A volunteer lake-survey group films the same stretches of bed and reef every season. Its divers lay a taut guide line under water, but swimming along it with a camera costs dive time and stirs up silt. The group needs a small underwater camera vehicle that runs back and forth along that line by itself, on a stored programme, with no tether and no pilot. It works in lakes and sheltered sea, and must float up if it goes dead in either.

One person carries it to the shore, starts it with wet hands, and charges and programmes it without opening anything watertight. The group already owns the torch and the action camera, and takes both off after each outing. It has little money: this must be a low-cost tool, and members should be able to mend it.

| Need | Target or limit |
|---|---|
| Yearly volume | 5 |
| Size, ready to dive | within 400 x 160 x 320 mm |
| Mass, ready to dive | up to 1.7 kg |
| Payload in air | 0.3 kg |
| Filming speed | 0.7 m/s |
| Running time | 0.8 h |
| Depth | 10 m, IP68 |
| Sideways heel from the drive while filming | up to 5° |
| Camera tilt, set by hand | at least 30° up and down |
| Guide line (given) | smooth, 6 mm, with end stops that yield 0.5 N/mm over 80 mm |
| Torch (given) | 22 mm barrel, 35.2 mm long between shoulders, 0.10 kg |
| Camera in its housing (given) | two 3 mm fingers, 3.2 mm apart, for an M5 thumbscrew; 0.13 kg |

**Design reasoning**

**What the line and the water ask**

- *Drag.* Hull, camera, torch and thruster show about 0.012 m² to the flow. At 0.7 m/s and a drag coefficient near 1 that is ½ × 1000 × 0.7² × 0.012 = 2.9 N, so I plan on 3 N.
- *Pressure.* 10 m of water is 0.1 MPa.
- *End of the line.* A 1.44 kg vehicle meets the stop with 0.7 × √(500 × 1.44) = 19 N, plus 3 N of thrust. I design each line guide for 25 N.
- *Floating up.* I aim at 1,440 g against 1,470 g of fresh water displaced. The 30 g left over also means that 30 cm³ of leakage sinks it, so sealing governs the layout.

**Where the thruster goes, and how big the hull is**

| Choice | Taken | Alternative | Why it loses |
|---|---|---|---|
| Hull | 63 x 3 PVC pipe, 250 long | 50 mm pipe | The same 779 cm³ needs 397 mm of pipe; with closures it passes 400 mm |
| | | 75 mm pipe, same length | Displaces 325 g more, which must be ballasted: 1.77 kg |
| Thruster's place | Under the hull | Behind the stern | 342 + 99 = 441 mm long |
| Number | One | Two of this size, side by side | 2 x 81 = 162 mm wide |
| Motor | Outside, running flooded | Inside, with a shaft through the closure | A rotating seal guards only 30 cm³ of reserve |

The pipe is the float, and motor, payload and ballast hang below it. The centre of mass lies an estimated 26 mm under that of buoyancy, which gives a righting moment of up to 1.44 × 9.81 × 0.026 = 0.37 N m.

**Riding the line**

Two loops of 2.5 mm stainless wire stand 152 mm apart on the hull's back. Between them a domed float rises to 7.25 mm below the inside of the loops, so the 6 mm line passes with 1.25 mm to spare. The buoyant vehicle presses this dome lightly against the line. The float holds about 16 cm³ of air; if it floods, the vehicle still rises.

At 25 N along the line, each leg of a loop sees 12.5 N × 17.7 mm / 1.53 mm³ = 144 MPa, which stainless wire bears: even annealed, 316 yields near 205 MPa.

The thrust acts 133 mm below the line. Dome and loop, about 76 mm apart, resist the tipping and would wedge at a friction of 76 / (2 × 133) = 0.29. The line must therefore stay smooth and taut.

**Thrust, torque and heel**

A 34 mm outrunner of 650 rpm/V gives 0.0147 N m/A and drives the propeller directly.

| | Torque | Current | Thrust (estimate) | Heel |
|---|---|---|---|---|
| Filming, 2,400 rpm | 0.025 N m | 1.7 A | 3 N | 4° |
| Rated, about 4,000 rpm | 0.1 N m | 7 A | 12 N | 16° |
| Peak | 0.2 N m | 14 A | 25 N | 33° |

Heel is the angle whose sine is torque / 0.37 N m. One propeller is good enough for filming, not for sprinting.

Two stainless 4 x 9 x 4 bearings carry the shaft against shoulders that take thrust both ways. Duct, struts and pod are one print. Its upper strut bolts into the keel with two M3 screws 18.5 mm apart. The peak thrust tips this joint with 25 N × 41.5 mm, or 56 N on a screw.

**Keeping 30 cm³ of water out**

As an ideal round tube the pipe buckles near 2 × 3000 / 0.86 × (3/60)³ = 0.87 MPa, over eight times the working pressure.

Each end plug is a domed cup with no hole through it and two O-rings, squeezed 22 %. Water pushes it in with 0.1 × 2,588 mm² = 259 N. A streamlined cap, glued and pinned to the plug, bears on the pipe's end and stops it.

A relief valve in the keel opens at 0.35 bar if a cell vents. Until then the plug's two screws hold 0.035 × 2,588 = 91 N. The valve's own plug comes out for bleeding and vacuum tests.

Six brass posts, potted in the wall, replace cable glands. Three at the bow feed the motor; three at the stern charge and programme.

**Starting it with wet hands**

A key with a magnet slides into the keel and closes a reed switch inside the hull, so no switch pierces the wall. With the key out, the drive's transistor switch stays open whatever the controller does. The controller reads the motor's current, and a rise tells it that the vehicle has met a stop.

Three 18650 cells give 11.1 V × 3 Ah = 33 Wh. Pack, speed controller and board sit on one tray that slides out of the stern.

**The payload under the strut**

An acetal rail carries the torch in a sprung clip to port, the camera on a tripod screw, and a steel bar to starboard that balances the torch. A box at the tail has seven places for 3 mm steel plates: three plates in fresh water, six in the sea, and plastic packers in the rest.

**Five a year: what each piece is made of**

No piece repays a mould. Most curved shapes are printed; the faces that seal the hull are cut.

| Pieces | Material | Process, and what it asks |
|---|---|---|
| Caps, fairings, float lid, thruster frame, spinner, propeller, torch clip, guide strips, tray, valve saddle, ballast box, packers, camera bracket | PETG | Filament printing; layers follow the bending in clip, blades and prongs |
| Hull tube | PVC | Sawn, mouths skimmed round for the O-rings, then milled and drilled |
| End plugs | ABS | Turned, so that the grooves are smooth |
| Switch key, stopper, post knob | Acetal | Turned |
| Rail | Acetal | Milled, nearly all from the top |
| Posts | Brass | Turned |
| Propeller adapter, cross dowel | Stainless 303 | Turned, then milled and drilled |
| Loops | Stainless 316 | Wire, threaded, then bent |
| Ballast plates; trim bar | Stainless 316 | Laser-cut; sawn and drilled |
| Control board | FR4 | Etched and soldered |

Motor, speed controller, cells and holder, protection board, relief valve, O-rings, connectors and fasteners are bought.

**Leads**

The motor's three leads leave the pod to port, are tied to the strut, and end in 2 mm bullet plugs under the bow. Silicone sleeves cover the joints and sealant fills the wells round them. The plugs pull out, so the thruster comes off without soldering. Inside, the leads run under the tray to service loops in the hollow stern plug, long enough to plug the tray in before it goes home.

**Order of assembly and service**

1. Pot the posts, fit the valve, and glue the four fairing ends to the pipe.
2. Set on the upper middle section, glue in the float's lid and drive the section's two screws.
3. Bolt motor, frame and keel together; set the keel over the valve, fix it with two screws and plug in the motor's leads.
4. Close the bow, plug in the tray and slide it home.
5. Close the stern with the valve's plug out, then test under vacuum.
6. Add rail, ballast, camera, torch and key; trim in water.

For service, the valve's plug comes out first, since a vented cell can leave up to 91 N behind the closure. Then the stern closure comes off with two screws and a screwdriver in the cap's notches.

**Check against the brief**

Two changes that this table calls for are not yet in the model: it still has the closed loops on the hull's back instead of guides beneath the camera that spring open, and it lacks the strap-on float for the 0.3 kg payload.

| Target | Verdict |
|---|---|
| 5 a year | Met: no moulds |
| 400 x 160 x 320 mm | Met: 342 x 134 x 282, at the camera's worst tilt |
| 1.7 kg | Met by estimate: 1.44 kg, 1.47 in the sea |
| 0.3 kg payload | Strength met: even in the torch clip alone, 3 N × 47.5 mm / 75 mm³ = 1.9 MPa, where PETG bears about 45. Trim met for the group's 0.23 kg; missed by a few grams for 0.3 kg of the same volume, which adds 70 g against 30 g of lift and 33 g from removing the plates, and by more for a denser load. A rigid strap-on float with 70 − 33 = 37 g of net lift, plus 1 g for each cm³ that the load is smaller than torch and camera, must go with it, to keep the 30 g in hand; its place and drag have to be worked out |
| 0.7 m/s | To be tested, above all astern |
| 0.8 h | Met by calculation when filming: the propeller takes 0.025 N m × 251 rad/s = 6.3 W, and the pack can give 33 Wh / 0.8 h = 41 W |
| 10 m, IP68 | To be tested |
| 5° heel | Met by estimate: 4° |
| 30° tilt | Met: 39° up, 43° down |
| 6 mm line and stops | Line fits; the blow is to be tested, since entrained water adds mass |
| Torch and camera mounts | Sizes met: the clip is 34.8 mm long and springs from 21.4 to 22 mm; 3.2 mm gaps take the 3 mm fingers. The clip's grip after many outings is to be tested |
| Floats up when dead | Met by estimate off the line: about 30 g in fresh water and in the sea. That is only 2 % of the mass, so each vehicle is trimmed in water. Missed on the line: the closed loops hold a dead vehicle there until the line is let go. Opened loops would still leave it under the line, caught by torch or trim bar. Before the vehicle goes to the group, the line must therefore run beneath camera and ballast, in guides that hold 25 N yet spring open when the drive goes dead, with or without power; release, tipping, height and the camera's view are still to be worked out and tested |
| Low cost | Not costed: parts and hours must be priced before release |
| Runs by itself | Not shown: the controller's programme isn't in the model; it and the current's rise at a stop have to be tested |
| Wet hands, nothing opened | Access for charging and programming met: the stern posts lie outside. The key's grip is to be tried wet |
| Mending | Thruster, tray and payload come off with screws and plugs; a way to replace potted posts has to be worked out |

These weak spots stay open: the heel above filming speed, for which the programme must cap the current; the wedging on a rough line, whose wet friction must be measured against the limit that the new guides give; and the 303 and 420 steels of adapter, dowel and bearings in salt water, which need rinsing. Adapter and dowel must change to 316, and the bearings' life in the sea must be tested. Astern, the thrust hangs on the grip of the adapter's two set screws, which is to be tested. The magnet lies 17 mm from the reed switch, so the switching distance also needs a test.

design.py (build123d, millimetres) builds the pieces and their assembly, and ends with product, the parts list, where each made piece names the folder of its shop programs. Its other words: bodies: what moves as one, the first standing still; joins: how the copies of a body hold; joints: a tree, each at 0 in the pose drawn; holds_by: the pair that keeps a setting, or hand, or load; flexible: thin and springy; cables: drawn only; order: each copy with the way it comes from, and how far; show: about six seconds of the product at work; stands: false if it is held, hung or bolted down; comes_out: pulls right out; in_place: wound, tied or threaded where it sits; carries: the load of its use; yearly: how many are made in a year; spec: the ratings, loads, sizes and flows of such a product; drives: what moves each axis; tools: tool points with their payload; balances: it walks, flies, swims or balances; tolerances: datums, sizes and fits that matter, by piece. Part 1 of 3:

FILE: design.py
"""Line-running underwater camera vehicle. The bow is -x and port is -y."""
import math

from build123d import *

# Hull
HULL_Z = 222
HULL_R, HULL_WALL, HULL_L = 31.5, 3, 250  # PVC pressure pipe 63 x 3, EN 1452
SEAL_BORE, SEAL_L = 57.4, 23  # skimmed mouths
MOUTH_BORE, MOUTH_L, MOUTH_RAMP = 58.5, 7.5, 2  # the O-rings pass the screw's hole unsqueezed, then ride up a 15 degree ramp
CAP_OUTLINE = [(31.5, 0), (30, 10), (26.3, 20), (20.7, 30), (14.5, 38), (8, 43.7), (0, 46)]  # radius, height
CAP_PIN_Z, CAP_PIN_ANGLE, CAP_PIN_L = 8.5, 18, 4
CAP_PLAY, PRY_NOTCH = 0.25, (8, 1.5, 2.2)  # for a screwdriver, at the top and the bottom of the rim: wide, high, deep
PLUG_D, PLUG_L, PLUG_HOLLOW, PLUG_LEAD = 57.2, 22, 44, 2  # the hollow opens inboard, so that its air lies behind the O-rings
COLLAR_D, COLLAR_L = 58.3, 7.4
BOSS_D, BOSS_L, PIN_GROOVE_D, PIN_GROOVE_W = 53, 13.5, 51, 3.4
DOME = [(BOSS_D / 2, BOSS_L), (24.1, 20), (18.4, 30), (11.9, 38), (7.5, 42)]  # the plug fills the cap
DOME_INSIDE = [(PLUG_HOLLOW / 2, 19), (16, 29.5), (9, 38)]
GROOVE_D, GROOVE_W, GROOVES = 53.5, 3.3, (-11.5, -17)  # for greased O-rings 53 x 2.5, ISO 3601, squeezed 22 %
LOCK_Z, LOCK_TOP, LOCK_SINK, LOCK_TURN = -5.5, 31.3, 7.1, 155  # two retaining screws outboard of the seals, below and high to starboard
LOCK_INSERT, LOCK_DEPTH = 29, 4.3
KEY_ANGLE, KEYWAY_D, KEYWAY_L = 47, 6, 11  # takes the tray's peg at the bow; from the bottom toward starboard
VALVE_X, VALVE_LEAN = -41, 10  # the relief valve, in the keel, leans to starboard so that a straight driver passes strut and pod
VALVE_THREAD, VALVE_STEM, VALVE_D, VALVE_H, VALVE_FLANGE, VALVE_FLATS = 8, 11, 15, 7, 2.5, 12  # bulkhead pattern, M8 x 1
VALVE_RING, VALVE_GROOVE = (9, 1.5), (2, 1.15)  # face seal, ISO 3601, squeezed 23 %; the groove's width and depth
VALVE_SEAT, VALVE_SPOT, VALVE_HOLE, VALVE_PLAY = 30.7, 16, 8.2, 0.4  # a flat spot face on the pipe, from its axis
SADDLE_W, SADDLE_SEAT = 16, 25  # the washer between the bore and the valve's nut, from the pipe's axis
POST_X = (67, 75, 83)
POST_D, POST_BODY_D, POST_HOLE = 3, 4, 3.1
POST_IN, POST_BODY, POST_OUT, CUP_D, CUP_DEPTH = 4.5, 13, 6.5, 1.8, 3
BULLET_D, BULLET_L, SOCKET_DEPTH = 2, 6.5, 7  # for sprung 2 mm bullet plugs
TERMINAL_BODY, TERMINAL_OUT, TERMINAL_RELIEF = 13.8, 7.3, (2.3, 1.1)  # M3 for the knob
SLEEVE_D, SLEEVE_L = 4.4, 10.5
PHASE_BODY, BULLET_CUP, LEAD_D, SLEEVE_LAP = 5.5, 4, 2.3, 6.5  # the motor's joints lie up in the fairing, so that each sleeve grips its lead's insulation
WELL_D, SEAL_END = 5.4, 15  # the well round each post, and the end of the sealant in it, under the pipe
WELL_FLOOR = 4.5
PHASE_SLEEVE_L = POST_OUT + BULLET_CUP + SLEEVE_LAP
KNOB_OUTLINE = [(3, 0), (2.6, -2.5), (3.7, -6.5)]
KNOB_L = 7.8

# Fairings: radius, height of the axis, start and length of the nose, the half lap's two ends, its height, the screw's seat
UPPER = dict(r=11.5, z=28, nose=80, nose_l=38.5, lap=(53.5, 63.5), step=36, seat=39)
LOWER = dict(r=18, z=-28, nose=68, nose_l=42.5, lap=(51, 61), step=-38.6, seat=-45.6)
GLUE, SEAM = 0.1, 0.2
EDGE = 0.4  # feather edges of the prints are broken
DISC_X, DISC_R, DISC_Z, DISC_RIM, DISC_WALL = -2, 37, 42, 1.4, 2
BOWL_DEPTH, LID_RISE = 9, 5
LID_SEAT, LID_SPIGOT, DISC_RIBS = 32, 1.2, (45, 135)
LOOP_X, LOOP_R, LOOP_WIRE, LOOP_FOOT, LOOP_TOP = 76, 6, 2.5, 31.3, 55.5
LOOP_THREAD, LOOP_SEAT, LOOP_NUT = 3, 33.6, (5, 2)  # each leg ends in an M2.5 nut under the fairing
SWITCH_KEY_AT, SWITCH_KEY_HOLE, SWITCH_KEY_D, SWITCH_KEY_L = (38, -10, -36.8), 8, 7.6, 36  # the on/off key, in the keel's starboard side
KEY_GUIDE, KEY_VENT = 22.7, 1.6  # the length of its hole
KEY_TIP_D, KEY_HEAD, KEY_BLEND = 7.2, (13, 2.5), 1.5  # the tip stays clear of the hole, so that the neck takes no side load
KEY_RING, KEY_RING_Z, KEY_GROOVE_D, KEY_GROOVE_W = (4.5, 2), 3.75, 4.6, 2.5  # squeezed 15 %
MAGNET, MAGNET_Z, MAGNET_BORE, MAGNET_PILOT = (5, 10), 7, 5.03, 4.8
STOPPER_D, STOPPER_GRIP, STOPPER_STEM = 5.11, 6, 4.5
M3_CLEAR, M3_HEAD, INSERT_D, NUT_POCKET = 3.4, 6.2, 4, 5.7

# Thruster, about the propeller's axis
PROP_DROP = 83.5
DUCT_OUTSIDE = [(15, 40.6), (24, 40.6), (36, 39.8), (48, 38.4)]  # x, radius
DUCT_INSIDE = [(48, 36.5), (36, 35.8), (24, 36), (15, 37.6)]
POD_OUTLINE = [(-50, 0.6), (-45.5, 5.8), (-41, 10), (-36, 13.4), (-29, 16.2), (-21, 17.2), (-14.5, 17.3)]
ARM_ROWS = [((-41.5, 7), (-16, 7), 8), ((-40, 15), (-16.3, 15), 8), ((-37.5, 23), (-16.5, 22), 8.8), ((-34.5, 30.5), (-16.3, 27.5), 10),
            ((-30, 38), (-15.5, 30.5), 12), ((-23.5, 44), (-13.8, 32), 13.4), ((-15, 46.3), (-11, 32.5), 14), ((-6, 46.5), (-5, 32.5), 14),
            ((4, 46.5), (4, 32.5), 14), ((12, 46.3), (12, 32.7), 14), ((19, 45), (19, 34), 12.5), ((26, 42.5), (26, 36.8), 8)]  # leading point, trailing point, thickness
ARM_W, ARM_BLEND, PAD_Z, PAD_X, SLOT_LIP = 14, 0.8, 41.5, (-31, 30), -44
FOOT_X, FOOT_W, FOOT_SINK, FOOT_PLAY, FOOT_FLARE = (-21, 25), 11, 1, 0.4, 1.4
BOLT_X, NUT_SEAT, BOLT_SEAT = (-11, 7.5), 35.8, -36.2
MOTOR_X, MOTOR_R, BASE_R, BASE_L, MOTOR_SEAT = -25, 16.8, 15, 4.5, -35.4
MOTOR_HOLES = [(9.5, 131), (8, 221), (9.5, 311), (8, 41)]  # the outrunner's 19 x 16 cross mount, M3
LEAD_X, LEAD_ANGLES, LEAD_SLOT = -23, (120, 131, 142), (12, 3.6)
LEAD_WAY_W, LEAD_WAY_R = 9, (12.5, 16)  # the leads lie between the base's notch and a groove in the pod while the motor goes in
SHAFT_D, SHAFT_X, SHAFT_FLAT, BEARING_X = 4, (-26.5, 13), 1.6, (-24.5, -8.6)
STATOR_X, STATOR_R, TUBE_R = (-13, -5.5), 14, 5.8
BEARING_SEATS, BEARING_LEAD = (8.99, 9.02), 0.3  # for 684 bearings: a press fit in front, a slide fit for retaining compound behind; the lead-in of seats and shaft
CAN_X, BELL_X = (-13.5, -4.6), (-3, 1)
SPINNER_OUTLINE = [(-2.8, 16.7), (4, 16), (12, 14.2), (19, 11.6), (25.5, 8)]
GRUB_X, GRUB_ANGLES = 8.5, (188, 98)
ADAPTER_D, ADAPTER_END, ADAPTER_BORE, ADAPTER_FIT = 12, 18, 13, 4.02
STUD_D, STUD_FLATS, STUD_END, THREAD_D, THREAD_END, RELIEF = 6, 4.5, 30, 4, 38, (3, 1.5)
HUB_R, HUB_X, HUB_SEAT, HUB_RECESS, BLADE_PITCH, BLADE_ANGLE = 7.6, (25.5, 34.5), 31, 11, 42, 96
ROOT_BLEND = 0.8
BLADE_ROWS = [(4.5, 8, 3.8, 0, 0), (10, 10, 3.5, 0, 1.2), (15.5, 11.5, 2.8, 1.3, 2.4), (20.5, 12, 2.3, 4.5, 3.3), (25, 11, 2, 9, 3.8), (28, 9, 1.8, 13.5, 4)]  # radius, chord, thickness, skew, rake
SPLICE_D, SPLICE_BEND, SPLICE_ANGLE = 3.1, 10, 90  # shrink sleeve round each lead's bend
TIE_ROW, TIE_W, TIE_T, TIE_LEADS, TIE_Y = 3, 2.5, 0.9, (-25.5, -23.4, -21.3), -6.6

# Payload, from the hull's axis
RAIL_X, RAIL_W, RAIL_T, RAIL_Z, RAIL_R = (-72, 40), 31, 12, -132, 2
RAIL_SLOT, CAMERA_SCREW_X, RAIL_SEAT, STRIP_SINK = 6.8, -52.5, 7.8, 6.8
CLIP_SCREWS, CLIP_SCREW_Y = (-11, 13), -12
TORCH_Y, TORCH_Z, TORCH_D = -59.5, -126, 22
CLIP_X, CLIP_WALL, CLIP_GRIP, CLIP_MOUTH, CLIP_LEAN = (-17.8, 17), 2.2, 0.3, 18.5, 30
PLATE_T, PLATE_Y, PLATE_R, RAMP_END = 4, -7.5, (5, 3), 13  # the corners' radii: fore, aft
CLIP_RIM = 0.6
TORCH_OUTLINE = [(-64, 0), (-64, 12.6), (-68, 12.6), (-68, 12.2), (-69, 12.2), (-69, 13.2), (-68.3, 13.8), (-38, 13.8), (-37.5, 13.2), (-36.5, 13.2), (-36, 13.6), (-34.5, 13.6), (-33, 12), (-19, 12), (-18, 11),
                 (17.2, 11), (17.8, 11.6), (19, 11.6), (19.5, 11.5), (29, 11.5), (29.5, 11), (30.5, 11), (31.5, 12), (33, 12), (33.5, 11.5), (34.5, 11.5), (35, 12.2), (46, 12.2), (46.5, 11.6), (47.5, 11.6),
                 (48, 12.2), (51.5, 12.2), (52.5, 11.2), (52.5, 10), (48, 9), (48, 0)]
TORCH_KNURLS = [(19.5, 29, 11.5), (35, 46, 12.2)]
KNURL_TEETH, KNURL_ANGLE, KNURL_GROOVE = 30, 25, 0.5  # a diamond knurl
SWITCH_X, SWITCH_SIZE, SWITCH_ANGLE, SWITCH_TRAVEL = -28, (8, 9), 152, 4  # forward is on
SWITCH_STOP, SWITCH_R, SWITCH_RIB = (1.6, 5.5, 2.6), 13.2, (1.6, 0.9, 0.5)  # the slider's crown follows the body; its ribs: pitch, width, height
LANYARD_X, LANYARD_ANGLE, LANYARD_D = 50, 182, 2
STRIP_X, STRIP_Y, STRIP_W, STRIP_T, STRIP_SCREW_X, STRIP_SCREW_Y = (-26, 54), 12.5, 11, 2.5, -22, 11
STRIP_HOLE_X, STRIP_HOLE_D = 46, 2
BOX_X, BOX_W, BOX_H, TONGUE_W, TONGUE_H = (14, 47), 24, 29, 13.6, 2.3
WEIGHT_L, WEIGHT_W, WEIGHT_R, WEIGHT_T, BOX_FLOOR = 29, 19, 2, 3, 4
WEIGHTS, WEIGHT_PLACES = 3, 7  # three in fresh water, six in the sea; plastic packers fill the other places
SPACER_D, SPACER_L, SPACER_HOLE, BOX_ROOF = 5, 25, 5.4, -3.2  # the bolt clamps through a spacer, whatever the number of weights
DOWEL_X, DOWEL_D, DOWEL_HOLE, DOWEL_L, BOX_SCREW_X = 28, 6, 6.1, 32, 36
DOWEL_SCREW_Y, DOWEL_SCREW_L = -5, 10  # its tip locks the cross dowel
TRIM_X, TRIM_BAR, TRIM_L, TRIM_TAP, M4_CLEAR = 11, (20, 10), 41, 10.5, 4.5  # flat bar to starboard, sawn to balance the torch
DOWEL_SLOT = 1  # a screwdriver turns the thread into line, from starboard
PIVOT_X, PIVOT_Z, PRONG_R, PRONG_T, PRONG_GAP, FINGER_T = -35, -155.5, 7.5, 3, 3.2, 3  # three-prong action camera mount, M5
BRACKET_END, BRACKET_W, BRACKET_T, NUT_BOSS, TRIPOD_NUT = 7.5, 18, 3.4, 9, (11.1, 5.6)  # takes a 1/4-20 UNC nut
PIVOT_NUT, NUT_GRIP = (8, 4.7), 0.1  # both nuts are drawn into tight pockets by their screws
HOUSING_X, HOUSING_Y, HOUSING_Z, HOUSING_WALL = (-14, 20), (-27, 43), (-60.5, -8), 2.5  # from the pivot
LENS_AT, BUTTON_AT = (-4, -38), (6, -20)

# Inside the hull
TRAY_R, DECK_Z, DECK_W, CRADLE_T, GUSSET, WINDOW = 27.5, (-17, -14.5), 45, 4, (14, 14), 19  # it passes the pipe's smallest bore, 56 less 0.4 of ovality
TRAY_END, CRADLE_TOP = HULL_L / 2 - PLUG_L - 0.3, 17
PEG_D, PEG_L, PEG_POINT = 5.2, 10, 5
DECK_HOLES = [(-91, -81), (-69, -46), (-42, -18), (-14, 8), (45, 53)]  # from x to x
DECK_HOLE_W = 31
PACK_X, PACK_Y, PACK_L, CELL_D, CELL_BAY, CELL_L, CELLS = -30, 5, 76, 18.4, 18.7, 65, [(-10, -3.5), (10, -3.5), (0, 13.8)]  # 18650 cells, to starboard against the torch
PACK_SCREWS = (PACK_X - PACK_L / 2 - 8, PACK_X + PACK_L / 2 + 8)
BOARD_X, BOARD_Z, BOARD_L, BOARD_W, BOARD_T, BOARD_R, BOARD_HOLES = 65, 0, 64, 45, 1.6, 2, (56, 37)
XT30_Y, XT30_PITCH, XT30_PINS = (7.3, -7.3), 5, 13.1 - BOARD_L / 2  # Amass XT30PW for pack and drive
SIGNAL_SOCKETS = {"servo": (-15, -18.3, 0), "posts": (27, 0, 90), "reed": (14.5, 18.3, 0), "leak": (-15, 18.3, 0)}  # on the board: x, y, turn
ESC_X, ESC_W, ESC_T = (59, 99), 24, 11  # its socket stands out of the tray's tail
REED_D, REED_L, PROBE_AT, PROBE_Z = 5, 20, (27, 6.3), (-26.5, -11)
REED_AT = (SWITCH_KEY_AT[0], -REED_L / 2, DECK_Z[0] - REED_D / 2)

ALONG_X = Rot(0, 90, 0)
LOW = (Align.CENTER, Align.CENTER, Align.MIN)
HIGH = (Align.CENTER, Align.CENTER, Align.MAX)


def outline(points, plane=Plane.XZ):
    """A closed outline of straight lines."""
    with BuildSketch(plane) as sketch:
        with BuildLine():
            Polyline(*points, close=True)
        make_face()
    return sketch.sketch


def slab(x, y, z, mode=Mode.ADD):
    """A box between two values on each axis."""
    with Locations((sum(x) / 2, sum(y) / 2, sum(z) / 2)):
        Box(abs(x[1] - x[0]), abs(y[1] - y[0]), abs(z[1] - z[0]), mode=mode)


def rod(start, way, d, length, mode=Mode.ADD):
    """A cylinder from a point along a direction."""
    with Locations(Plane(start, z_dir=way)):
        Cylinder(d / 2, length, align=LOW, mode=mode)


def bore(start, way, d, depth, point=False):
    """A hole from a point along a direction; a blind drilled one ends in the drill's point."""
    rod(start, way, d, depth, Mode.SUBTRACT)
    if point:
        with Locations(Plane(Vector(start) + Vector(way).normalized() * depth, z_dir=way)):
            Cone(d / 2, 0, 0.3 * d, align=LOW, mode=Mode.SUBTRACT)


def countersink(start, way, d):
    with Locations(Plane(start, z_dir=way)):
        Cone(d / 2, 0, d / 2, align=LOW, mode=Mode.SUBTRACT)


def hexagon(plane, flats):
    with BuildSketch(plane) as sketch:
        RegularPolygon(flats / 2, 6, major_radius=False)
    return sketch.sketch


def around(x, r, angle):
    """A point at an angle about the x axis, from starboard over the top."""
    return Vector(x, r * math.cos(math.radians(angle)), r * math.sin(math.radians(angle)))


# ---------------------------------------------------------------- hull

def radial(angle):
    """A direction square to z."""
    return Vector(math.cos(math.radians(angle)), math.sin(math.radians(angle)), 0)


LOCK_HOLES = [(around(side * (HULL_L / 2 + LOCK_Z), HULL_R, angle - 90), around(0, -1, angle - 90)) for side in (-1, 1) for angle in (0, LOCK_TURN)]
CAP_PIN_WAY, KEY_WAY = radial(CAP_PIN_ANGLE), radial(LOCK_TURN - KEY_ANGLE)
LOCK_WAYS = [radial(0), radial(LOCK_TURN)]


VALVE_WAY = around(0, 1, VALVE_LEAN - 90)
VALVE_PLANE = Plane(around(VALVE_X, VALVE_SEAT, VALVE_LEAN - 90), x_dir=(1, 0, 0), z_dir=VALVE_WAY)


def make_hull_tube():
    end, inside, seal, wide = HULL_L / 2, HULL_R - HULL_WALL, SEAL_BORE / 2, MOUTH_BORE / 2
    mouth = [(end, HULL_R), (end, wide + 0.2), (end - 0.5, wide), (end - MOUTH_L, wide), (end - MOUTH_L - MOUTH_RAMP, seal), (end - SEAL_L, seal), (end - SEAL_L - 0.5, inside)]
    with BuildPart() as tube:
        revolve(outline(mouth + [(-x, r) for x, r in reversed(mouth)]), Axis.X)
        for side in (-1, 1):
            for x in POST_X:
                bore((side * x, 0, -HULL_R - 1), (0, 0, 1), POST_HOLE, HULL_WALL + 2)
        for at, way in LOCK_HOLES:
            bore(at - way, way, M3_CLEAR, HULL_WALL + 2)
            countersink(at, way, LOCK_SINK)
        bore(VALVE_PLANE.origin, VALVE_WAY, VALVE_SPOT, HULL_WALL)
        bore(VALVE_PLANE.origin, -VALVE_WAY, VALVE_HOLE, HULL_WALL + 2)
    return tube.part


def make_cap():
    """A fairing over the plug's dome. Its rim bears on the tube's end."""
    inside = [(r + CAP_PLAY, z) for r, z in DOME]
    socket, top = inside[0][0], DOME[-1][1] + CAP_PLAY
    wide, high, deep = PRY_NOTCH
    with BuildPart() as cap:
        with BuildSketch(Plane.XZ):
            with BuildLine():
                Spline(*CAP_OUTLINE, tangents=((-0.06, 1), (-1, 0)), tangent_scalars=(1, 1))
                Polyline(CAP_OUTLINE[0], (socket + 0.5, 0), (socket, 0.5), *inside[:-1], (inside[-1][0], top), (0, top), CAP_OUTLINE[-1])
            make_face()
        revolve(axis=Axis.Z)
        for side in (-1, 1):
            slab((side * (HULL_R - deep), side * (HULL_R + 1)), (-wide / 2, wide / 2), (0, high), Mode.SUBTRACT)
        bore(CAP_PIN_WAY * HULL_R + (0, 0, CAP_PIN_Z), -CAP_PIN_WAY, 2.5, 7)  # the pin forms its own thread
    return cap.part


def make_end_plug():
    """The pressure closure: a cup of solid plastic, with no hole through it."""
    r, boss, hollow, root = PLUG_D / 2, BOSS_D / 2, PLUG_HOLLOW / 2, GROOVE_D / 2

    def groove(z, width, outside, floor):
        return [(outside, z - width / 2), (floor, z - width / 2), (floor, z + width / 2), (outside, z + width / 2)]

    seals = [p for z in reversed(GROOVES) for p in groove(z, GROOVE_W, r, root)]
    with BuildPart() as plug:
        revolve(outline([(hollow, PLUG_LEAD - PLUG_L), (hollow + PLUG_LEAD, -PLUG_L), (r - 0.6, -PLUG_L), (r, 1.5 - PLUG_L), *seals, (r, -COLLAR_L - 1.2), (COLLAR_D / 2, -COLLAR_L), (COLLAR_D / 2, 0),
                         (boss, 0), *groove(CAP_PIN_Z, PIN_GROOVE_W, boss, PIN_GROOVE_D / 2), *DOME, (0, DOME[-1][1]), (0, DOME_INSIDE[-1][1]), *reversed(DOME_INSIDE)]), Axis.Z)
        for way in LOCK_WAYS:
            bore(way * COLLAR_D / 2 + (0, 0, LOCK_Z), -way, INSERT_D, LOCK_DEPTH, point=True)
        with BuildSketch(Plane((0, 0, -PLUG_L), x_dir=KEY_WAY, z_dir=(0, 0, 1))):
            SlotCenterPoint((hollow / 2, 0), (hollow, 0), KEYWAY_D)
        extrude(amount=KEYWAY_L, mode=Mode.SUBTRACT)
    return plug.part


def make_relief_valve():
    """Its flange bears on z = 0, round an O-ring. The plug in the head unscrews, to bleed the hull or to take the vacuum pump's hose."""
    with BuildPart() as valve:
        Cylinder(VALVE_D / 2, VALVE_H, align=LOW)
        for side in (-1, 1):
            slab((side * VALVE_FLATS / 2, side * VALVE_D), (-VALVE_D, VALVE_D), (VALVE_FLANGE, VALVE_H), Mode.SUBTRACT)
        with BuildSketch():
            Circle(VALVE_RING[0] / 2 + VALVE_GROOVE[0])
            Circle(VALVE_RING[0] / 2, mode=Mode.SUBTRACT)
        extrude(amount=VALVE_GROOVE[1], mode=Mode.SUBTRACT)
        Cylinder(VALVE_THREAD / 2, VALVE_STEM, align=HIGH)
        rod((0, 0, VALVE_H), (0, 0, 1), VALVE_THREAD, 2.5)
        extrude(hexagon(Plane.XY.offset(VALVE_H + 2.5), 4), -2.5, mode=Mode.SUBTRACT)
        bore((0, 0, -VALVE_STEM), (0, 0, 1), VALVE_THREAD / 2, VALVE_STEM + 2)
    return valve.part


def make_valve_saddle():
    """Its back fits the pipe's bore, so that it cannot turn; the valve's nut bears on its flat face, z = 0."""
    with BuildPart() as saddle:
        with BuildSketch():
            RectangleRounded(SADDLE_W, SADDLE_W, 2)
            Circle(VALVE_HOLE / 2 + 0.1, mode=Mode.SUBTRACT)
        extrude(amount=2 * HULL_WALL)
        rod((-SADDLE_W, 0, -SADDLE_SEAT), (1, 0, 0), 2 * (HULL_R - HULL_WALL), 2 * SADDLE_W, Mode.INTERSECT)
    return saddle.part


def feed_through(length, out):
    """Solid brass, with a solder cup inside the hull; its shoulder, z = 0, bears on the outside of the tube."""
    r, body, tip = POST_D / 2, POST_BODY_D / 2, -length - out
    revolve(outline([(0, POST_IN), (r - 0.2, POST_IN), (r, POST_IN - 0.2), (r, 0), (body, 0), (body, -length), (r, -length), (r, tip + 0.2), (r - 0.2, tip), (0, tip)]), Axis.Z)
    bore((0, 0, POST_IN), (0, 0, -1), CUP_D, CUP_DEPTH, point=True)


def socket_post(length):
    with BuildPart() as post:
        feed_through(length, POST_OUT)
        bore((0, 0, -length - POST_OUT), (0, 0, 1), BULLET_D, SOCKET_DEPTH, point=True)
    return post.part


def make_post():
    """At the stern: the outer end is a socket for one of the shore lead's bullet plugs."""
    return socket_post(POST_BODY)


def make_phase_post():
    """At the bow: the socket for a motor lead's bullet plug ends inside the fairing."""
    return socket_post(PHASE_BODY)


def make_bullet_plug():
    """Its shoulder is z = 0; the lead is soldered into the cup below."""
    with BuildPart() as bullet:
        Cylinder(BULLET_D / 2 + 0.02, BULLET_L, align=LOW)
        fillet(bullet.edges().sort_by(Axis.Z)[-1], 0.7)
        Cylinder(POST_D / 2, BULLET_CUP, align=HIGH)
        bore((0, 0, -BULLET_CUP), (0, 0, 1), LEAD_D, BULLET_CUP - 1)
    return bullet.part


def make_terminal_post():
    """The knob clamps the charger's fork against its body."""
    neck, width = TERMINAL_RELIEF
    with BuildPart() as post:
        feed_through(TERMINAL_BODY, TERMINAL_OUT)
        bore((0, 0, -TERMINAL_BODY), (0, 0, -1), POST_D, width)
        rod((0, 0, -TERMINAL_BODY), (0, 0, -1), neck, width)
    return post.part


def make_post_sleeve():
    with BuildPart() as sleeve:
        Cylinder(SLEEVE_D / 2, SLEEVE_L, align=HIGH)
        Hole(POST_D / 2)
    return sleeve.part


def make_phase_sleeve():
    """Tube of 2 mm bore, as fitted: stretched over the post's pin and the plug's cup, it closes on the lead's insulation below them."""
    joint, wide, slim = POST_OUT + BULLET_CUP, SLEEVE_D / 2, SLEEVE_D / 2 - 0.15
    with BuildPart() as sleeve:
        revolve(outline([(POST_D / 2, 0), (wide, 0), (wide, -joint), (slim, -joint - 2), (slim, -PHASE_SLEEVE_L), (LEAD_D / 2, -PHASE_SLEEVE_L),
                         (LEAD_D / 2, -joint - 0.5), (POST_D / 2, -joint)]), Axis.Z)
    return sleeve.part


def make_well_seal():
    """Sealant, cast in the well round a phase post's body and the root of its sleeve; it stands out of the fairing as a bead."""
    body, sleeve, well = POST_BODY_D / 2, SLEEVE_D / 2, WELL_D / 2
    with BuildPart() as seal:
        revolve(outline([(body, -WELL_FLOOR), (well, -WELL_FLOOR), (well, -SEAL_END), (sleeve, -SEAL_END), (sleeve, -PHASE_BODY), (body, -PHASE_BODY)]), Axis.Z)
        fillet(seal.edges().group_by(Axis.Z)[0].sort_by(SortBy.LENGTH)[-1], EDGE)
    return seal.part


def make_post_knob():
    rim = KNOB_OUTLINE[-1][0]
    with BuildPart() as knob:
        with BuildSketch(Plane.XZ):
            with BuildLine():
                ThreePointArc(*KNOB_OUTLINE)
                Polyline(KNOB_OUTLINE[-1], (rim, -KNOB_L), (0, -KNOB_L), (0, 0), KNOB_OUTLINE[0])
            make_face()
        revolve(axis=Axis.Z)
        bore((0, 0, 0), (0, 0, -1), POST_D, KNOB_L)  # tapped M3
    return knob.part


# ---------------------------------------------------------------- fairings

def fairing_end(f):
    """An end section: round in section, with an elliptic nose and the inner tongue of the half lap."""
    out = math.copysign(2 * HULL_R, f["z"])
    inward = Align.MAX if out > 0 else Align.MIN
    with BuildSketch(Plane.XZ) as profile:
        with Locations((f["nose"], f["z"])):
            Ellipse(f["nose_l"], f["r"])
            Rectangle(f["nose_l"], f["r"], align=(Align.MIN, inward), mode=Mode.INTERSECT)
            Rectangle(f["nose"] - f["lap"][0], f["r"], align=(Align.MAX, inward))
    revolve(profile.sketch, Axis((0, 0, f["z"]), (1, 0, 0)))
    slab((0, f["lap"][1]), (-HULL_R, HULL_R), (f["step"], out), Mode.SUBTRACT)
    bore((0, 0, 0), (1, 0, 0), 2 * (HULL_R + GLUE), HULL_L)
    saddle = faces().sort_by_distance((f["nose"], 0, 0))[0]
    chamfer(saddle.edges().filter_by(GeomType.BSPLINE), EDGE)
    bore((sum(f["lap"]) / 2, 0, f["step"]), (0, 0, -out), INSERT_D, 10)


def fairing_middle(f):
    """A middle section: its two outer tongues lie on the end sections."""
    out = math.copysign(2 * HULL_R, f["z"])
    rod((SEAM - f["lap"][1], 0, f["z"]), (1, 0, 0), 2 * f["r"], 2 * (f["lap"][1] - SEAM))
    bore((-HULL_L / 2, 0, 0), (1, 0, 0), 2 * (HULL_R + GLUE), HULL_L)
    for side in (-1, 1):
        slab((side * (f["lap"][0] - SEAM), side * HULL_L), (-HULL_R, HULL_R), (0, f["step"]), Mode.SUBTRACT)
        bore((side * sum(f["lap"]) / 2, 0, 0), (0, 0, out), M3_CLEAR, abs(out))
        bore((side * sum(f["lap"]) / 2, 0, f["seat"]), (0, 0, out), M3_HEAD, 2)


def make_upper_end():
    with BuildPart() as end:
        fairing_end(UPPER)
        for y in (-LOOP_R, LOOP_R):
            bore((LOOP_X, y, 0), (0, 0, 1), LOOP_WIRE + 0.2, LOOP_TOP)
            extrude(hexagon(Plane((LOOP_X, y, LOOP_SEAT)), LOOP_NUT[0] + 0.2), -LOOP_SEAT, mode=Mode.SUBTRACT)
    return end.part


def make_upper_middle():
    """The middle section carries the bowl of the float."""
    rim = DISC_Z - DISC_RIM
    with BuildPart() as middle:
        fairing_middle(UPPER)
        with BuildSketch(Plane.XZ.shift_origin((DISC_X, 0, 0))):
            with BuildLine():
                TangentArc((0, DISC_Z - BOWL_DEPTH), (DISC_R, rim), tangent=(1, 0))
                Polyline((DISC_R, rim), (DISC_R, DISC_Z - 0.3), (DISC_R - 0.3, DISC_Z), (0, DISC_Z), (0, DISC_Z - BOWL_DEPTH))
            make_face()
        revolve(axis=Axis((DISC_X, 0, 0), (0, 0, 1)))
        fillet(middle.faces().filter_by(GeomType.SPHERE).sort_by(SortBy.AREA)[-1].edges().filter_by(GeomType.BSPLINE), 0.8)
        chamfer([e for e in middle.edges().filter_by(Axis.X) if abs(e.center().Z - UPPER["step"]) < 0.01], EDGE)
        with BuildPart(mode=Mode.SUBTRACT):  # the hollow, with two crossed ribs under the lid
            with BuildSketch(Plane.XZ.shift_origin((DISC_X, 0, 0))):
                with BuildLine():
                    TangentArc((0, DISC_Z - BOWL_DEPTH + DISC_WALL), (LID_SEAT, rim), tangent=(1, 0))
                    Polyline((LID_SEAT, rim), (LID_SEAT, DISC_Z), (0, DISC_Z), (0, DISC_Z - BOWL_DEPTH + DISC_WALL))
                make_face()
            revolve(axis=Axis((DISC_X, 0, 0), (0, 0, 1)))
            with Locations((DISC_X, 0, DISC_Z - LID_SPIGOT - SEAM)):
                for turn in DISC_RIBS:
                    Box(2 * DISC_R, DISC_WALL, BOWL_DEPTH, rotation=(0, 0, turn), align=HIGH, mode=Mode.SUBTRACT)
    return middle.part


def make_disc_lid():
    spigot = LID_SEAT - 0.2
    with BuildPart() as lid:
        with BuildSketch(Plane.XZ):
            with BuildLine():
                TangentArc((0, LID_RISE), (DISC_R, DISC_RIM), tangent=(1, 0))
                Polyline((DISC_R, DISC_RIM), (DISC_R, 0.3), (DISC_R - 0.3, 0), (spigot, 0), (spigot, 0.3 - LID_SPIGOT), (spigot - 0.3, -LID_SPIGOT), (0, -LID_SPIGOT), (0, LID_RISE))
            make_face()
        revolve(axis=Axis.Z)
        with BuildPart(mode=Mode.SUBTRACT):  # four pockets between ribs that meet the bowl's
            with BuildSketch(Plane.XZ):
                with BuildLine():
                    TangentArc((0, LID_RISE - DISC_WALL), (spigot - DISC_WALL, 0.6), tangent=(1, 0))
                    Polyline((spigot - DISC_WALL, 0.6), (spigot - DISC_WALL, -LID_SPIGOT), (0, -LID_SPIGOT), (0, LID_RISE - DISC_WALL))
                make_face()
            revolve(axis=Axis.Z)
            for turn in DISC_RIBS:
                Box(2 * DISC_R, DISC_WALL, 2 * LID_RISE, rotation=(0, 0, turn), mode=Mode.SUBTRACT)
    return lid.part


def make_loop():
    leg = LOOP_TOP - LOOP_R - LOOP_FOOT
    with BuildPart() as loop:
        with BuildLine(Plane.YZ):
            Line((-LOOP_R, 0), (-LOOP_R, leg))
            ThreePointArc((-LOOP_R, leg), (0, leg + LOOP_R), (LOOP_R, leg))
            Line((LOOP_R, leg), (LOOP_R, 0))
        with BuildSketch():
            with Locations((0, -LOOP_R)):
                Circle(LOOP_WIRE / 2)
        sweep()
    return loop.part


def make_lower_end():
    with BuildPart() as end:
        fairing_end(LOWER)
        for x in POST_X:
            bore((x, 0, 0), (0, 0, -1), POST_BODY_D + 0.3, 2 * HULL_R)
            bore((x, 0, -HULL_R - WELL_FLOOR), (0, 0, -1), WELL_D, HULL_R)
    return end.part


def make_lower_middle():
    """The keel: a seat for the duct and a slot for the thruster's upper arm."""
    with BuildPart() as middle:
        fairing_middle(LOWER)
        chamfer(middle.edges().filter_by(Axis.X).group_by(Axis.Z)[-1], EDGE)
        seat = [(x, r + 0.3 - PROP_DROP) for x, r in DUCT_OUTSIDE]
        front, back = seat[0][0] - 1.9, seat[-1][0] + 1.3
        revolve(outline([(front, -PROP_DROP), (front, seat[0][1]), *seat[1:-1], (back, seat[-1][1]), (back, -PROP_DROP)]), Axis((0, 0, -PROP_DROP), (1, 0, 0)), mode=Mode.SUBTRACT)
        with BuildSketch(Plane.XY.offset(PAD_Z - PROP_DROP)):
            with Locations((sum(PAD_X) / 2, 0)):
                SlotOverall(PAD_X[1] - PAD_X[0] + 0.4, ARM_W + 0.4)
        extrude(amount=-10, mode=Mode.SUBTRACT)
        slab((PAD_X[0] + ARM_W / 2, front + 2), (-ARM_W / 2 - 1.4, ARM_W / 2 + 1.4), (SLOT_LIP, -2 * HULL_R), Mode.SUBTRACT)  # blunt lips
        for x in BOLT_X:
            bore((x, 0, 0), (0, 0, -1), M3_CLEAR, 2 * HULL_R)
            bore((x, 0, BOLT_SEAT), (0, 0, 1), M3_HEAD, 10)
        with BuildPart(mode=Mode.SUBTRACT):  # two cheeks hold the valve by its flats while its plug is turned
            wide, cheek, ledge, floor = VALVE_D / 2 + VALVE_PLAY, (VALVE_FLATS + VALVE_PLAY) / 2, VALVE_FLANGE + VALVE_PLAY, VALVE_H + VALVE_PLAY
            half = [(wide + 1, -HULL_WALL), (wide + 1, ledge), (cheek + 0.6, ledge), (cheek, ledge + 0.6), (cheek, floor)]
            extrude(outline(half + [(-x, z) for x, z in reversed(half)], Plane(VALVE_PLANE.origin, x_dir=(1, 0, 0), z_dir=-VALVE_PLANE.y_dir)), VALVE_D, both=True)
            rod(VALVE_PLANE.offset(-HULL_WALL).origin, VALVE_WAY, 2 * wide, HULL_R, Mode.INTERSECT)
        bore(VALVE_PLANE.origin, VALVE_WAY, VALVE_THREAD + 1, HULL_R)
        bore(SWITCH_KEY_AT, (0, 1, 0), SWITCH_KEY_HOLE, HULL_R)
        countersink(Vector(SWITCH_KEY_AT) + (0, KEY_GUIDE, 0), (0, -1, 0), SWITCH_KEY_HOLE + 1.4)
        bore(Vector(SWITCH_KEY_AT) + (0, KEY_GUIDE, 0), (0, 1, 0), SWITCH_KEY_HOLE + 1.4, HULL_R)
        bore(Vector(SWITCH_KEY_AT) - (SWITCH_KEY_D / 2, 0, 0), (0, 1, 0), KEY_VENT, KEY_GUIDE)  # a groove lets the water out past the key's O-ring
    return middle.part


def make_switch_key():
    """Its tip, z = 0, stops on the floor of its hole, where the magnet lies under the reed switch.

    The O-ring that keeps it in sits at the tip, beyond the magnet: the shank has no notch where it bends, and the magnet comes out with the head.
    """
    r, tip, root, head, under = SWITCH_KEY_D / 2, KEY_TIP_D / 2, KEY_GROOVE_D / 2, KEY_HEAD[0] / 2, SWITCH_KEY_L - KEY_HEAD[1]
    low, high = KEY_RING_Z - KEY_GROOVE_W / 2, KEY_RING_Z + KEY_GROOVE_W / 2
    with BuildPart() as key:
        with BuildSketch(Plane.XZ) as profile:
            add(outline([(0, 0), (tip - 0.8, 0), (tip, 0.8), (tip, low), (root, low), (root, high), (tip, high), (r, high + 0.5), (r, under), (head, under),
                         (head, SWITCH_KEY_L - EDGE), (head - EDGE, SWITCH_KEY_L), (0, SWITCH_KEY_L)], Plane.XY))
            fillet(profile.vertices().sort_by_distance((r, under, 0))[0], KEY_BLEND)
        revolve(axis=Axis.Z)
        bore((0, 0, MAGNET_Z), (0, 0, 1), MAGNET_BORE, SWITCH_KEY_L)
        bore((0, 0, MAGNET_Z), (0, 0, -1), MAGNET_PILOT, 0.5)
        countersink((0, 0, SWITCH_KEY_L), (0, 0, -1), MAGNET_BORE + 0.6)
    return key.part


def make_key_stopper():
    """Pressed in flush with the key's head, it shuts the water out; its stem, z = 0, holds the magnet down."""
    r, stem, top = STOPPER_D / 2, STOPPER_STEM / 2, SWITCH_KEY_L - MAGNET_Z - MAGNET[1]
    with BuildPart() as stopper:
        revolve(outline([(0, 0), (stem - 0.3, 0), (stem, 0.3), (stem, top - STOPPER_GRIP - 1), (r, top - STOPPER_GRIP), (r, top), (0, top)]), Axis.Z)
    return stopper.part


# ---------------------------------------------------------------- thruster

def arm_section(lead, trail, thickness, side):
    a, b = Vector(lead[0], 0, side * lead[1]), Vector(trail[0], 0, side * trail[1])
    chord = (a - b).normalized()
    with BuildSketch(Plane((a + b) / 2, x_dir=chord, z_dir=chord.cross(Vector(0, 1, 0)))) as sketch:
        Circle(1)
        scale(by=((a - b).length / 2, thickness / 2, 1))
    return sketch.sketch


def foot(z, play):
    with BuildSketch(Plane.XY.offset(z)) as sketch:
        with Locations((sum(FOOT_X) / 2, 0)):
            SlotOverall(FOOT_X[1] - FOOT_X[0] + play, FOOT_W + play)
    return sketch.sketch


LEAD_PLANE = Plane((MOTOR_X, 0, 0), x_dir=around(0, 1, LEAD_ANGLES[1]), z_dir=(1, 0, 0))


def make_thruster_frame():
    """Duct, two streamlined arms and the motor's pod in one print."""
    nose = ((DUCT_OUTSIDE[0][0] - 1.6), (DUCT_OUTSIDE[0][1] + DUCT_INSIDE[-1][1]) / 2)
    tail = ((DUCT_OUTSIDE[-1][0] + 0.8), (DUCT_OUTSIDE[-1][1] + DUCT_INSIDE[0][1]) / 2)
    with BuildPart() as frame:
        loft([arm_section(*row, 1) for row in ARM_ROWS])
        slab((-60, 60), (-ARM_W, ARM_W), (PAD_Z, 60), Mode.SUBTRACT)
        loft([arm_section(*row, -1) for row in ARM_ROWS])
        with BuildSketch(Plane.XY):
            with BuildLine():
                Spline(*DUCT_OUTSIDE)
                ThreePointArc(DUCT_OUTSIDE[-1], tail, DUCT_INSIDE[0])
                Spline(*DUCT_INSIDE)
                ThreePointArc(DUCT_INSIDE[-1], nose, DUCT_OUTSIDE[0])
            make_face()
        revolve(axis=Axis.X)
        duct = frame.faces().filter_by(lambda face: face.geom_type in (GeomType.REVOLUTION, GeomType.TORUS))
        fillet([e for e in duct.edges().filter_by(GeomType.BSPLINE) if abs(e.center().Y) < ARM_W], ARM_BLEND)
        with BuildSketch(Plane.XY):
            with BuildLine():
                Spline(*POD_OUTLINE)
                Polyline(POD_OUTLINE[-1], (POD_OUTLINE[-1][0], 0), (POD_OUTLINE[0][0], 0), POD_OUTLINE[0])
            make_face()
        revolve(axis=Axis.X)
        pod = frame.faces().sort_by_distance((POD_OUTLINE[-2][0], POD_OUTLINE[-2][1], 0))[0]
        fillet(pod.inner_wires().edges(), ARM_BLEND)
        sole = RAIL_Z + PROP_DROP
        extrude(foot(sole - FOOT_SINK, 0), 10.5)
        loft([foot(sole + rise, 2 * flare) for rise, flare in ((0.1, FOOT_FLARE), (0.7, FOOT_FLARE), (0.7 + 2 * FOOT_FLARE, -0.1))], ruled=True)
        # the motor's seat
        rear = POD_OUTLINE[-1][0]
        revolve(outline([(MOTOR_X - 3, 0), (MOTOR_X - 3, 5), (MOTOR_X, 5), (MOTOR_X, BASE_R + 0.2), (rear - 0.5, BASE_R + 0.2), (rear, BASE_R + 0.7), (rear, 0)], Plane.XY), Axis.X, mode=Mode.SUBTRACT)
        for r, angle in MOTOR_HOLES:
            bore(around(MOTOR_X, r, angle), (-1, 0, 0), M3_CLEAR, 20)
            bore(around(MOTOR_SEAT, r, angle), (-1, 0, 0), 6, 20)
            recess = frame.faces().sort_by_distance(around(MOTOR_SEAT - 1, r - 2.9, angle))[0]
            fillet(recess.edges().filter_by(GeomType.BSPLINE), EDGE)
        with BuildSketch(Plane(around(LEAD_X, BASE_R - 4, LEAD_ANGLES[1]), x_dir=(1, 0, 0), z_dir=around(0, 1, LEAD_ANGLES[1]))):
            SlotOverall(*LEAD_SLOT, rotation=90)
        extrude(amount=8, mode=Mode.SUBTRACT)
        with BuildSketch(LEAD_PLANE.offset(LEAD_X - MOTOR_X)):
            Circle(LEAD_WAY_R[1])
            Rectangle(MOTOR_R, LEAD_WAY_W, align=(Align.MIN, Align.CENTER), mode=Mode.INTERSECT)
        extrude(amount=rear - LEAD_X, mode=Mode.SUBTRACT)
        for side in (-1, 1):
            for x in BOLT_X:
                bore((x, 0, side * NUT_SEAT), (0, 0, side), M3_CLEAR, 15)
                extrude(hexagon(Plane((x, 0, side * NUT_SEAT), x_dir=(0, 1, 0), z_dir=(0, 0, -side)), NUT_POCKET), 6, mode=Mode.SUBTRACT)
    return frame.part


def stud_hole(x):
    """Takes the two flats of the propeller's stud."""
    with BuildSketch(Plane.YZ.offset(x)) as sketch:
        Circle(STUD_D / 2 + 0.1)
        Rectangle(2 * STUD_D, STUD_FLATS + 0.2, rotation=GRUB_ANGLES[1] - 90, mode=Mode.INTERSECT)
    return sketch.sketch


def make_spinner():
    front, back = SPINNER_OUTLINE[0], SPINNER_OUTLINE[-1]
    hub = ADAPTER_D / 2 + 0.2
    with BuildPart() as spinner:
        with BuildSketch(Plane.XY):
            with BuildLine():
                Spline(*SPINNER_OUTLINE)
                Polyline(back, (back[0], 0), (ADAPTER_END, 0), (ADAPTER_END, hub), (GRUB_X - 1.5, hub), (front[0] + 0.5, front[1] - 1.8), (front[0], front[1] - 1.8), front)
            make_face()
        revolve(axis=Axis.X)
        extrude(stud_hole(ADAPTER_END), 10, mode=Mode.SUBTRACT)
        for k in range(4):  # two reach the set screws, two balance them
            bore((GRUB_X, 0, 0), around(0, 1, GRUB_ANGLES[0] + 90 * k), 2.4, 20)
    return spinner.part


def blade_section(r, chord, thickness, skew, rake, turn):
    """An elliptic section at the pitch angle of its radius."""
    out, ahead = around(0, 1, turn), around(0, 1, turn - 90)
    pitch = math.atan(BLADE_PITCH / (2 * math.pi * r))
    centre = out * r - ahead * skew + Vector(sum(HUB_X) / 2 + rake, 0, 0)
    with BuildSketch(Plane(centre, x_dir=ahead * math.cos(pitch) - Vector(math.sin(pitch), 0, 0), z_dir=out)) as sketch:
        Ellipse(chord / 2, thickness / 2)
    return sketch.sketch


def make_propeller():
    with BuildPart() as propeller:
        rod((HUB_X[0], 0, 0), (1, 0, 0), 2 * HUB_R, HUB_X[1] - HUB_X[0])
        fillet(propeller.edges().filter_by(GeomType.CIRCLE).sort_by(Axis.X)[-1], 0.8)
        for turn in (BLADE_ANGLE, BLADE_ANGLE + 180):
            loft([blade_section(*row, turn) for row in BLADE_ROWS])
        fillet(propeller.faces().filter_by(GeomType.CYLINDER).edges().filter_by(GeomType.BSPLINE), ROOT_BLEND)
        bore((HUB_X[0], 0, 0), (-1, 0, 0), 4 * HUB_R, 3)
        bore((HUB_SEAT, 0, 0), (1, 0, 0), HUB_RECESS, 6)
        extrude(stud_hole(HUB_X[0]), 10, mode=Mode.SUBTRACT)
    return propeller.part


def make_motor_can():
    """Steel ring with 14 magnets."""
    length = CAN_X[1] - CAN_X[0]
    with BuildPart() as can:
        with BuildSketch(Plane.YZ.offset(CAN_X[0])):
            Circle(MOTOR_R)
            Circle(MOTOR_R - 1.2, mode=Mode.SUBTRACT)
            with PolarLocations(MOTOR_R - 1.7, 14):
                Rectangle(1.6, 5)
        extrude(amount=length)
    return can.part


def make_motor_bell():
    with BuildPart() as bell:
        revolve(outline([(CAN_X[1], SHAFT_D / 2), (CAN_X[1], 2.8), (BELL_X[0], 4), (BELL_X[0] - 0.3, MOTOR_R - 3), (CAN_X[1], MOTOR_R - 3), (CAN_X[1], MOTOR_R), (BELL_X[0], MOTOR_R),
                         (BELL_X[0], MOTOR_R - 2.6), (BELL_X[1], 9), (BELL_X[1], SHAFT_D / 2)], Plane.XY), Axis.X)
        for k in range(5):
            bore(around(CAN_X[1], 9.5, 72 * k), (1, 0, 0), 5, 10)
    return bell.part

def make_motor_base():
    """Mounting face, bearing tube and two bearing seats."""
    back, rim, tube = MOTOR_X + BASE_L, CAN_X[0] - 0.4, STATOR_X[1] + 0.5
    front, rear = (d / 2 for d in BEARING_SEATS)
    with BuildPart() as base:
        revolve(outline([(MOTOR_X, front), (MOTOR_X, BASE_R), (rim - 0.5, BASE_R), (rim - 0.5, MOTOR_R - 0.2), (rim, MOTOR_R - 0.2), (rim, BASE_R - 1), (back, BASE_R - 1), (back, TUBE_R),
                         (tube, TUBE_R), (tube, rear), (BEARING_X[1], rear), (BEARING_X[1], 3.8), (BEARING_X[0] + 4, 3.8), (BEARING_X[0] + 4, front)], Plane.XY), Axis.X)
        for x, way, d in zip((MOTOR_X, tube), (1, -1), BEARING_SEATS):
            countersink((x, 0, 0), (way, 0, 0), d + 2 * BEARING_LEAD)
        for r, angle in MOTOR_HOLES:
            bore(around(MOTOR_X, r, angle), (1, 0, 0), 3, BASE_L)
        with Locations(LEAD_PLANE):
            slab((LEAD_WAY_R[0], MOTOR_R), (-LEAD_WAY_W / 2, LEAD_WAY_W / 2), (0, rim - 1.5 - MOTOR_X), Mode.SUBTRACT)
    return base.part


def make_motor_stator():
    """Twelve wound teeth, dipped in epoxy."""
    with BuildPart() as stator:
        with BuildSketch(Plane.YZ.offset(STATOR_X[0])):
            Circle(STATOR_R)
            Circle(STATOR_R - 1, mode=Mode.SUBTRACT)
            with PolarLocations(STATOR_R, 12, start_angle=15):
                Rectangle(4, 1.6, mode=Mode.SUBTRACT)
            with PolarLocations(10, 12):
                Rectangle(6.6, 1.8)
            Circle(TUBE_R + 1.7)
            Circle(TUBE_R, mode=Mode.SUBTRACT)
        extrude(amount=STATOR_X[1] - STATOR_X[0])
        with BuildSketch(Plane.YZ.offset(STATOR_X[0] - 1.2)):
            with PolarLocations(10.2, 12):
                Rectangle(4.6, 3.8)
        extrude(amount=STATOR_X[1] - STATOR_X[0] + 2.4)
    return stator.part


def make_motor_shaft():
    with BuildPart() as shaft:
        rod((SHAFT_X[0], 0, 0), (1, 0, 0), SHAFT_D, SHAFT_X[1] - SHAFT_X[0])
        chamfer(shaft.edges().sort_by(Axis.X)[0], BEARING_LEAD)
        bore((BEARING_X[0], 0, 0), (-1, 0, 0), SHAFT_D, 0.65)  # groove for the clip
        rod((BEARING_X[0], 0, 0), (-1, 0, 0), 3.2, 0.65)
        with Locations(Plane(around(GRUB_X + 1, SHAFT_FLAT, GRUB_ANGLES[0]), x_dir=(1, 0, 0), z_dir=around(0, 1, GRUB_ANGLES[0]))):
            Box(8, SHAFT_D, 1, align=LOW, mode=Mode.SUBTRACT)
    return shaft.part


def make_propeller_adapter():
    """Sits on the motor's shaft; two flats drive spinner and propeller. Its front face is z = 0."""
    r, stud, thread, neck = ADAPTER_D / 2, STUD_D / 2, THREAD_D / 2, RELIEF[0] / 2
    shoulder, stud_end, end = (x - BELL_X[1] for x in (ADAPTER_END, STUD_END, THREAD_END))
    with BuildPart() as adapter:
        revolve(outline([(0, 0), (r - 0.3, 0), (r, 0.3), (r, shoulder - 0.5), (r - 0.5, shoulder), (stud, shoulder), (stud, stud_end - 0.4), (stud - 0.4, stud_end), (neck, stud_end),
                         (neck, stud_end + RELIEF[1]), (thread, stud_end + RELIEF[1]), (thread, end - 0.5), (thread - 0.5, end), (0, end)]), Axis.Z)
        bore((0, 0, 0), (0, 0, 1), ADAPTER_FIT, ADAPTER_BORE - 0.5)
        countersink((0, 0, 0), (0, 0, 1), SHAFT_D + 0.6)
        bore((0, 0, 0), (0, 0, 1), SHAFT_D - 0.2, ADAPTER_BORE, point=True)
        for side in (-1, 1):
            slab((side * STUD_FLATS / 2, side * r), (-r, r), (shoulder, end), Mode.SUBTRACT)
        for way in ((1, 0, 0), (0, 1, 0)):
            bore((0, 0, GRUB_X - BELL_X[1]), way, 3, ADAPTER_D)
    return adapter.part


def make_lead_tie():
    """Round the upper strut and the three leads."""
    lead, trail, thickness = ARM_ROWS[TIE_ROW]
    a, b = Vector(lead[0], 0, lead[1]), Vector(trail[0], 0, trail[1])
    middle, half = (a + b) / 2, (b - a).length / 2
    with BuildPart() as tie:
        with BuildSketch(Plane(middle, x_dir=b - a, z_dir=(b - a).cross(Vector(0, 1, 0)))):
            for more, mode in ((TIE_T, Mode.ADD), (0, Mode.SUBTRACT)):
                with BuildSketch(mode=mode):
                    Ellipse(half + 0.5 + more, thickness / 2 + 0.4 + more)
                    with Locations((TIE_LEADS[1] - middle.X, TIE_Y / 2)):
                        RectangleRounded(9 + 2 * more, -TIE_Y + 2.4 + 2 * more, 1.5 + more)
        extrude(amount=TIE_W / 2, both=True)
        with Locations((TIE_LEADS[2] + 0.5, TIE_Y - 3.4, trail[1] + 0.3)):
            Box(4, 3.4, 4)
    return tie.part


SPLICE_AXIS = Axis((SPLICE_BEND, 0, 0), (0, 1, 0))


def make_lead_splice():
    """The solder joint lies in its middle, with 5 mm of glue-lined sleeve on the insulation at each end. It starts along z and bends toward x."""
    with BuildPart() as splice:
        with BuildSketch():
            Circle(SPLICE_D / 2)
            Circle(LEAD_D / 2, mode=Mode.SUBTRACT)
        revolve(axis=SPLICE_AXIS, revolution_arc=SPLICE_ANGLE)
    return splice.part


# ---------------------------------------------------------------- payload

def make_rail():
    """Top face at z = 0."""
    with BuildPart() as rail:
        with BuildSketch():
            with Locations((sum(RAIL_X) / 2, 0)):
                RectangleRounded(RAIL_X[1] - RAIL_X[0], RAIL_W, RAIL_R)
            with Locations((RAIL_X[0], 0)):
                SlotCenterPoint((0, 0), (CAMERA_SCREW_X - RAIL_X[0], 0), RAIL_SLOT, mode=Mode.SUBTRACT)
        extrude(amount=-RAIL_T)
        extrude(foot(0, FOOT_PLAY), -FOOT_SINK, mode=Mode.SUBTRACT)
        for x in (*BOLT_X, DOWEL_X, BOX_SCREW_X):
            bore((x, 0, 0), (0, 0, -1), M3_CLEAR, RAIL_T)
        for x in BOLT_X:
            bore((x, 0, -RAIL_SEAT), (0, 0, -1), M3_HEAD, RAIL_T)
        for x in CLIP_SCREWS:
            bore((x, CLIP_SCREW_Y, 0), (0, 0, -1), 3, RAIL_T)
        for side in (-1, 1):
            bore((STRIP_SCREW_X, side * STRIP_SCREW_Y, 0), (0, 0, -1), M3_CLEAR, RAIL_T)
            countersink((STRIP_SCREW_X, side * STRIP_SCREW_Y, 0), (0, 0, -1), STRIP_SINK)
        bore((DOWEL_X, -RAIL_W, -RAIL_T / 2), (0, 1, 0), DOWEL_HOLE, 2 * RAIL_W)
        bore((RAIL_X[1], DOWEL_SCREW_Y, -RAIL_T / 2), (-1, 0, 0), 3, RAIL_X[1] - DOWEL_X)
        bore((TRIM_X, RAIL_W / 2, -RAIL_T / 2), (0, -1, 0), 4, TRIM_TAP)
        bore((TRIM_X, RAIL_W / 2, -RAIL_T / 2), (0, -1, 0), 3.3, TRIM_TAP + 2, point=True)
    return rail.part


def make_torch_clip():
    """About the torch's axis. The open ring, drawn slack, springs 3.5 mm over the torch's body, grips it by 0.3 a side, and fills the waist between two shoulders."""
    inside = TORCH_D / 2 - CLIP_GRIP
    root, seat, edge = PLATE_Y - TORCH_Y, RAIL_Z - TORCH_Z, -RAIL_W / 2 - 2 - TORCH_Y
    with BuildPart() as clip:
        extrude(outline([(root, seat), (root, seat + PLATE_T), (inside - 2, seat + PLATE_T + 1.5), (inside - 2, seat + 1.5), (edge, seat)], Plane.YZ.offset(CLIP_X[0])), CLIP_X[1] - CLIP_X[0], dir=(1, 0, 0))
        extrude(outline([(edge, seat + 1), (edge, seat + PLATE_T), (inside - 2, 5.5), (inside - 2, seat + 2.5)], Plane.YZ.offset(CLIP_X[0])), RAMP_END - CLIP_X[0], dir=(1, 0, 0))
        with BuildPart() as band:
            rod((CLIP_X[0], 0, 0), (1, 0, 0), 2 * (inside + CLIP_WALL), CLIP_X[1] - CLIP_X[0])
            chamfer(band.edges().filter_by(GeomType.CIRCLE), CLIP_RIM)
        with BuildSketch(Plane.YZ.offset(CLIP_X[0])):
            Circle(inside)
            Rectangle(CLIP_MOUTH, 15, rotation=CLIP_LEAN, align=(Align.CENTER, Align.MAX))
        extrude(amount=CLIP_X[1] - CLIP_X[0], mode=Mode.SUBTRACT)
        fillet(clip.edges().filter_by(Axis.X).sort_by(Axis.Z)[0], 0.7)
        for x, radius in zip(CLIP_X, PLATE_R):
            fillet(clip.edges().filter_by(Axis.Z).sort_by_distance((x, root, seat))[0], radius)
        for x in CLIP_SCREWS:
            bore((x, CLIP_SCREW_Y - TORCH_Y, seat), (0, 0, 1), M3_CLEAR, 2 * PLATE_T)
            bore((x, CLIP_SCREW_Y - TORCH_Y, seat + PLATE_T), (0, 0, 1), 7.6, 2)
    return clip.part


SWITCH_SEAT = Plane(around(SWITCH_X, TORCH_D / 2, SWITCH_ANGLE), x_dir=(1, 0, 0), z_dir=around(0, 1, SWITCH_ANGLE))


def make_torch():
    with BuildPart() as torch:
        revolve(outline(TORCH_OUTLINE), Axis.X)
        for start, end, r in TORCH_KNURLS:
            for hand in (-1, 1):
                with Locations(*[Rot(360 * k / KNURL_TEETH, 0, 0) * Pos((start + end) / 2, 0, r) * Rot(0, 0, hand * KNURL_ANGLE) * Rot(45, 0, 0) for k in range(KNURL_TEETH)]):
                    Box(end - start, KNURL_GROOVE, KNURL_GROOVE, mode=Mode.SUBTRACT)
        with Locations(SWITCH_SEAT.offset(-1) * Pos(SWITCH_TRAVEL / 2, 0)):
            Box(SWITCH_SIZE[0] + SWITCH_TRAVEL, SWITCH_SIZE[1] + 0.2, 3, align=LOW, mode=Mode.SUBTRACT)
            Box(SWITCH_SIZE[0] + SWITCH_TRAVEL, SWITCH_SIZE[1] + 2.2, 1, align=HIGH, mode=Mode.SUBTRACT)
        add(make_torch_switch_stop(), mode=Mode.SUBTRACT)
        bore((LANYARD_X, 0, 0), around(0, 1, LANYARD_ANGLE), LANYARD_D, TORCH_D)
    return torch.part


def make_torch_lens():
    x, r = TORCH_OUTLINE[1]
    with BuildPart() as lens:
        rod((x, 0, 0), (-1, 0, 0), 2 * r, 4)
    return lens.part


def make_torch_switch():
    pitch, width, height = SWITCH_RIB
    with BuildPart() as slider:
        rod((SWITCH_X - SWITCH_SIZE[0] / 2, 0, 0), (1, 0, 0), 2 * SWITCH_R, SWITCH_SIZE[0])
        for k in (-1, 0, 1):
            rod((SWITCH_X + k * pitch - width / 2, 0, 0), (1, 0, 0), 2 * (SWITCH_R + height), width)
        with Locations(SWITCH_SEAT.offset(-1)):
            Box(*SWITCH_SIZE, SWITCH_R, align=LOW, mode=Mode.INTERSECT)
            Box(SWITCH_SIZE[0], SWITCH_SIZE[1] + 2, 1, align=HIGH)
    return slider.part


def make_torch_switch_stop():
    with BuildPart() as stop:
        with Locations(SWITCH_SEAT * Pos(SWITCH_SIZE[0] / 2 + SWITCH_TRAVEL, 0, -1)):
            Box(*SWITCH_STOP, align=(Align.MIN, Align.CENTER, Align.MIN))
            Box(SWITCH_STOP[0], SWITCH_SIZE[1] + 4, 1, align=(Align.MIN, Align.CENTER, Align.MAX))  # its foot is let in across the slider's groove
    return stop.part


def make_strip():
    """One of the two guides for the ballast box's tongue."""
    with BuildPart() as strip:
        with BuildSketch():
            with Locations((sum(STRIP_X) / 2, STRIP_Y)):
                RectangleRounded(STRIP_X[1] - STRIP_X[0], STRIP_W, 1)
            with Locations((STRIP_SCREW_X, STRIP_SCREW_Y)):
                Circle(M3_CLEAR / 2, mode=Mode.SUBTRACT)
            with Locations((STRIP_HOLE_X, STRIP_Y)):
                Circle(STRIP_HOLE_D / 2, mode=Mode.SUBTRACT)
        extrude(amount=-STRIP_T)
    return strip.part
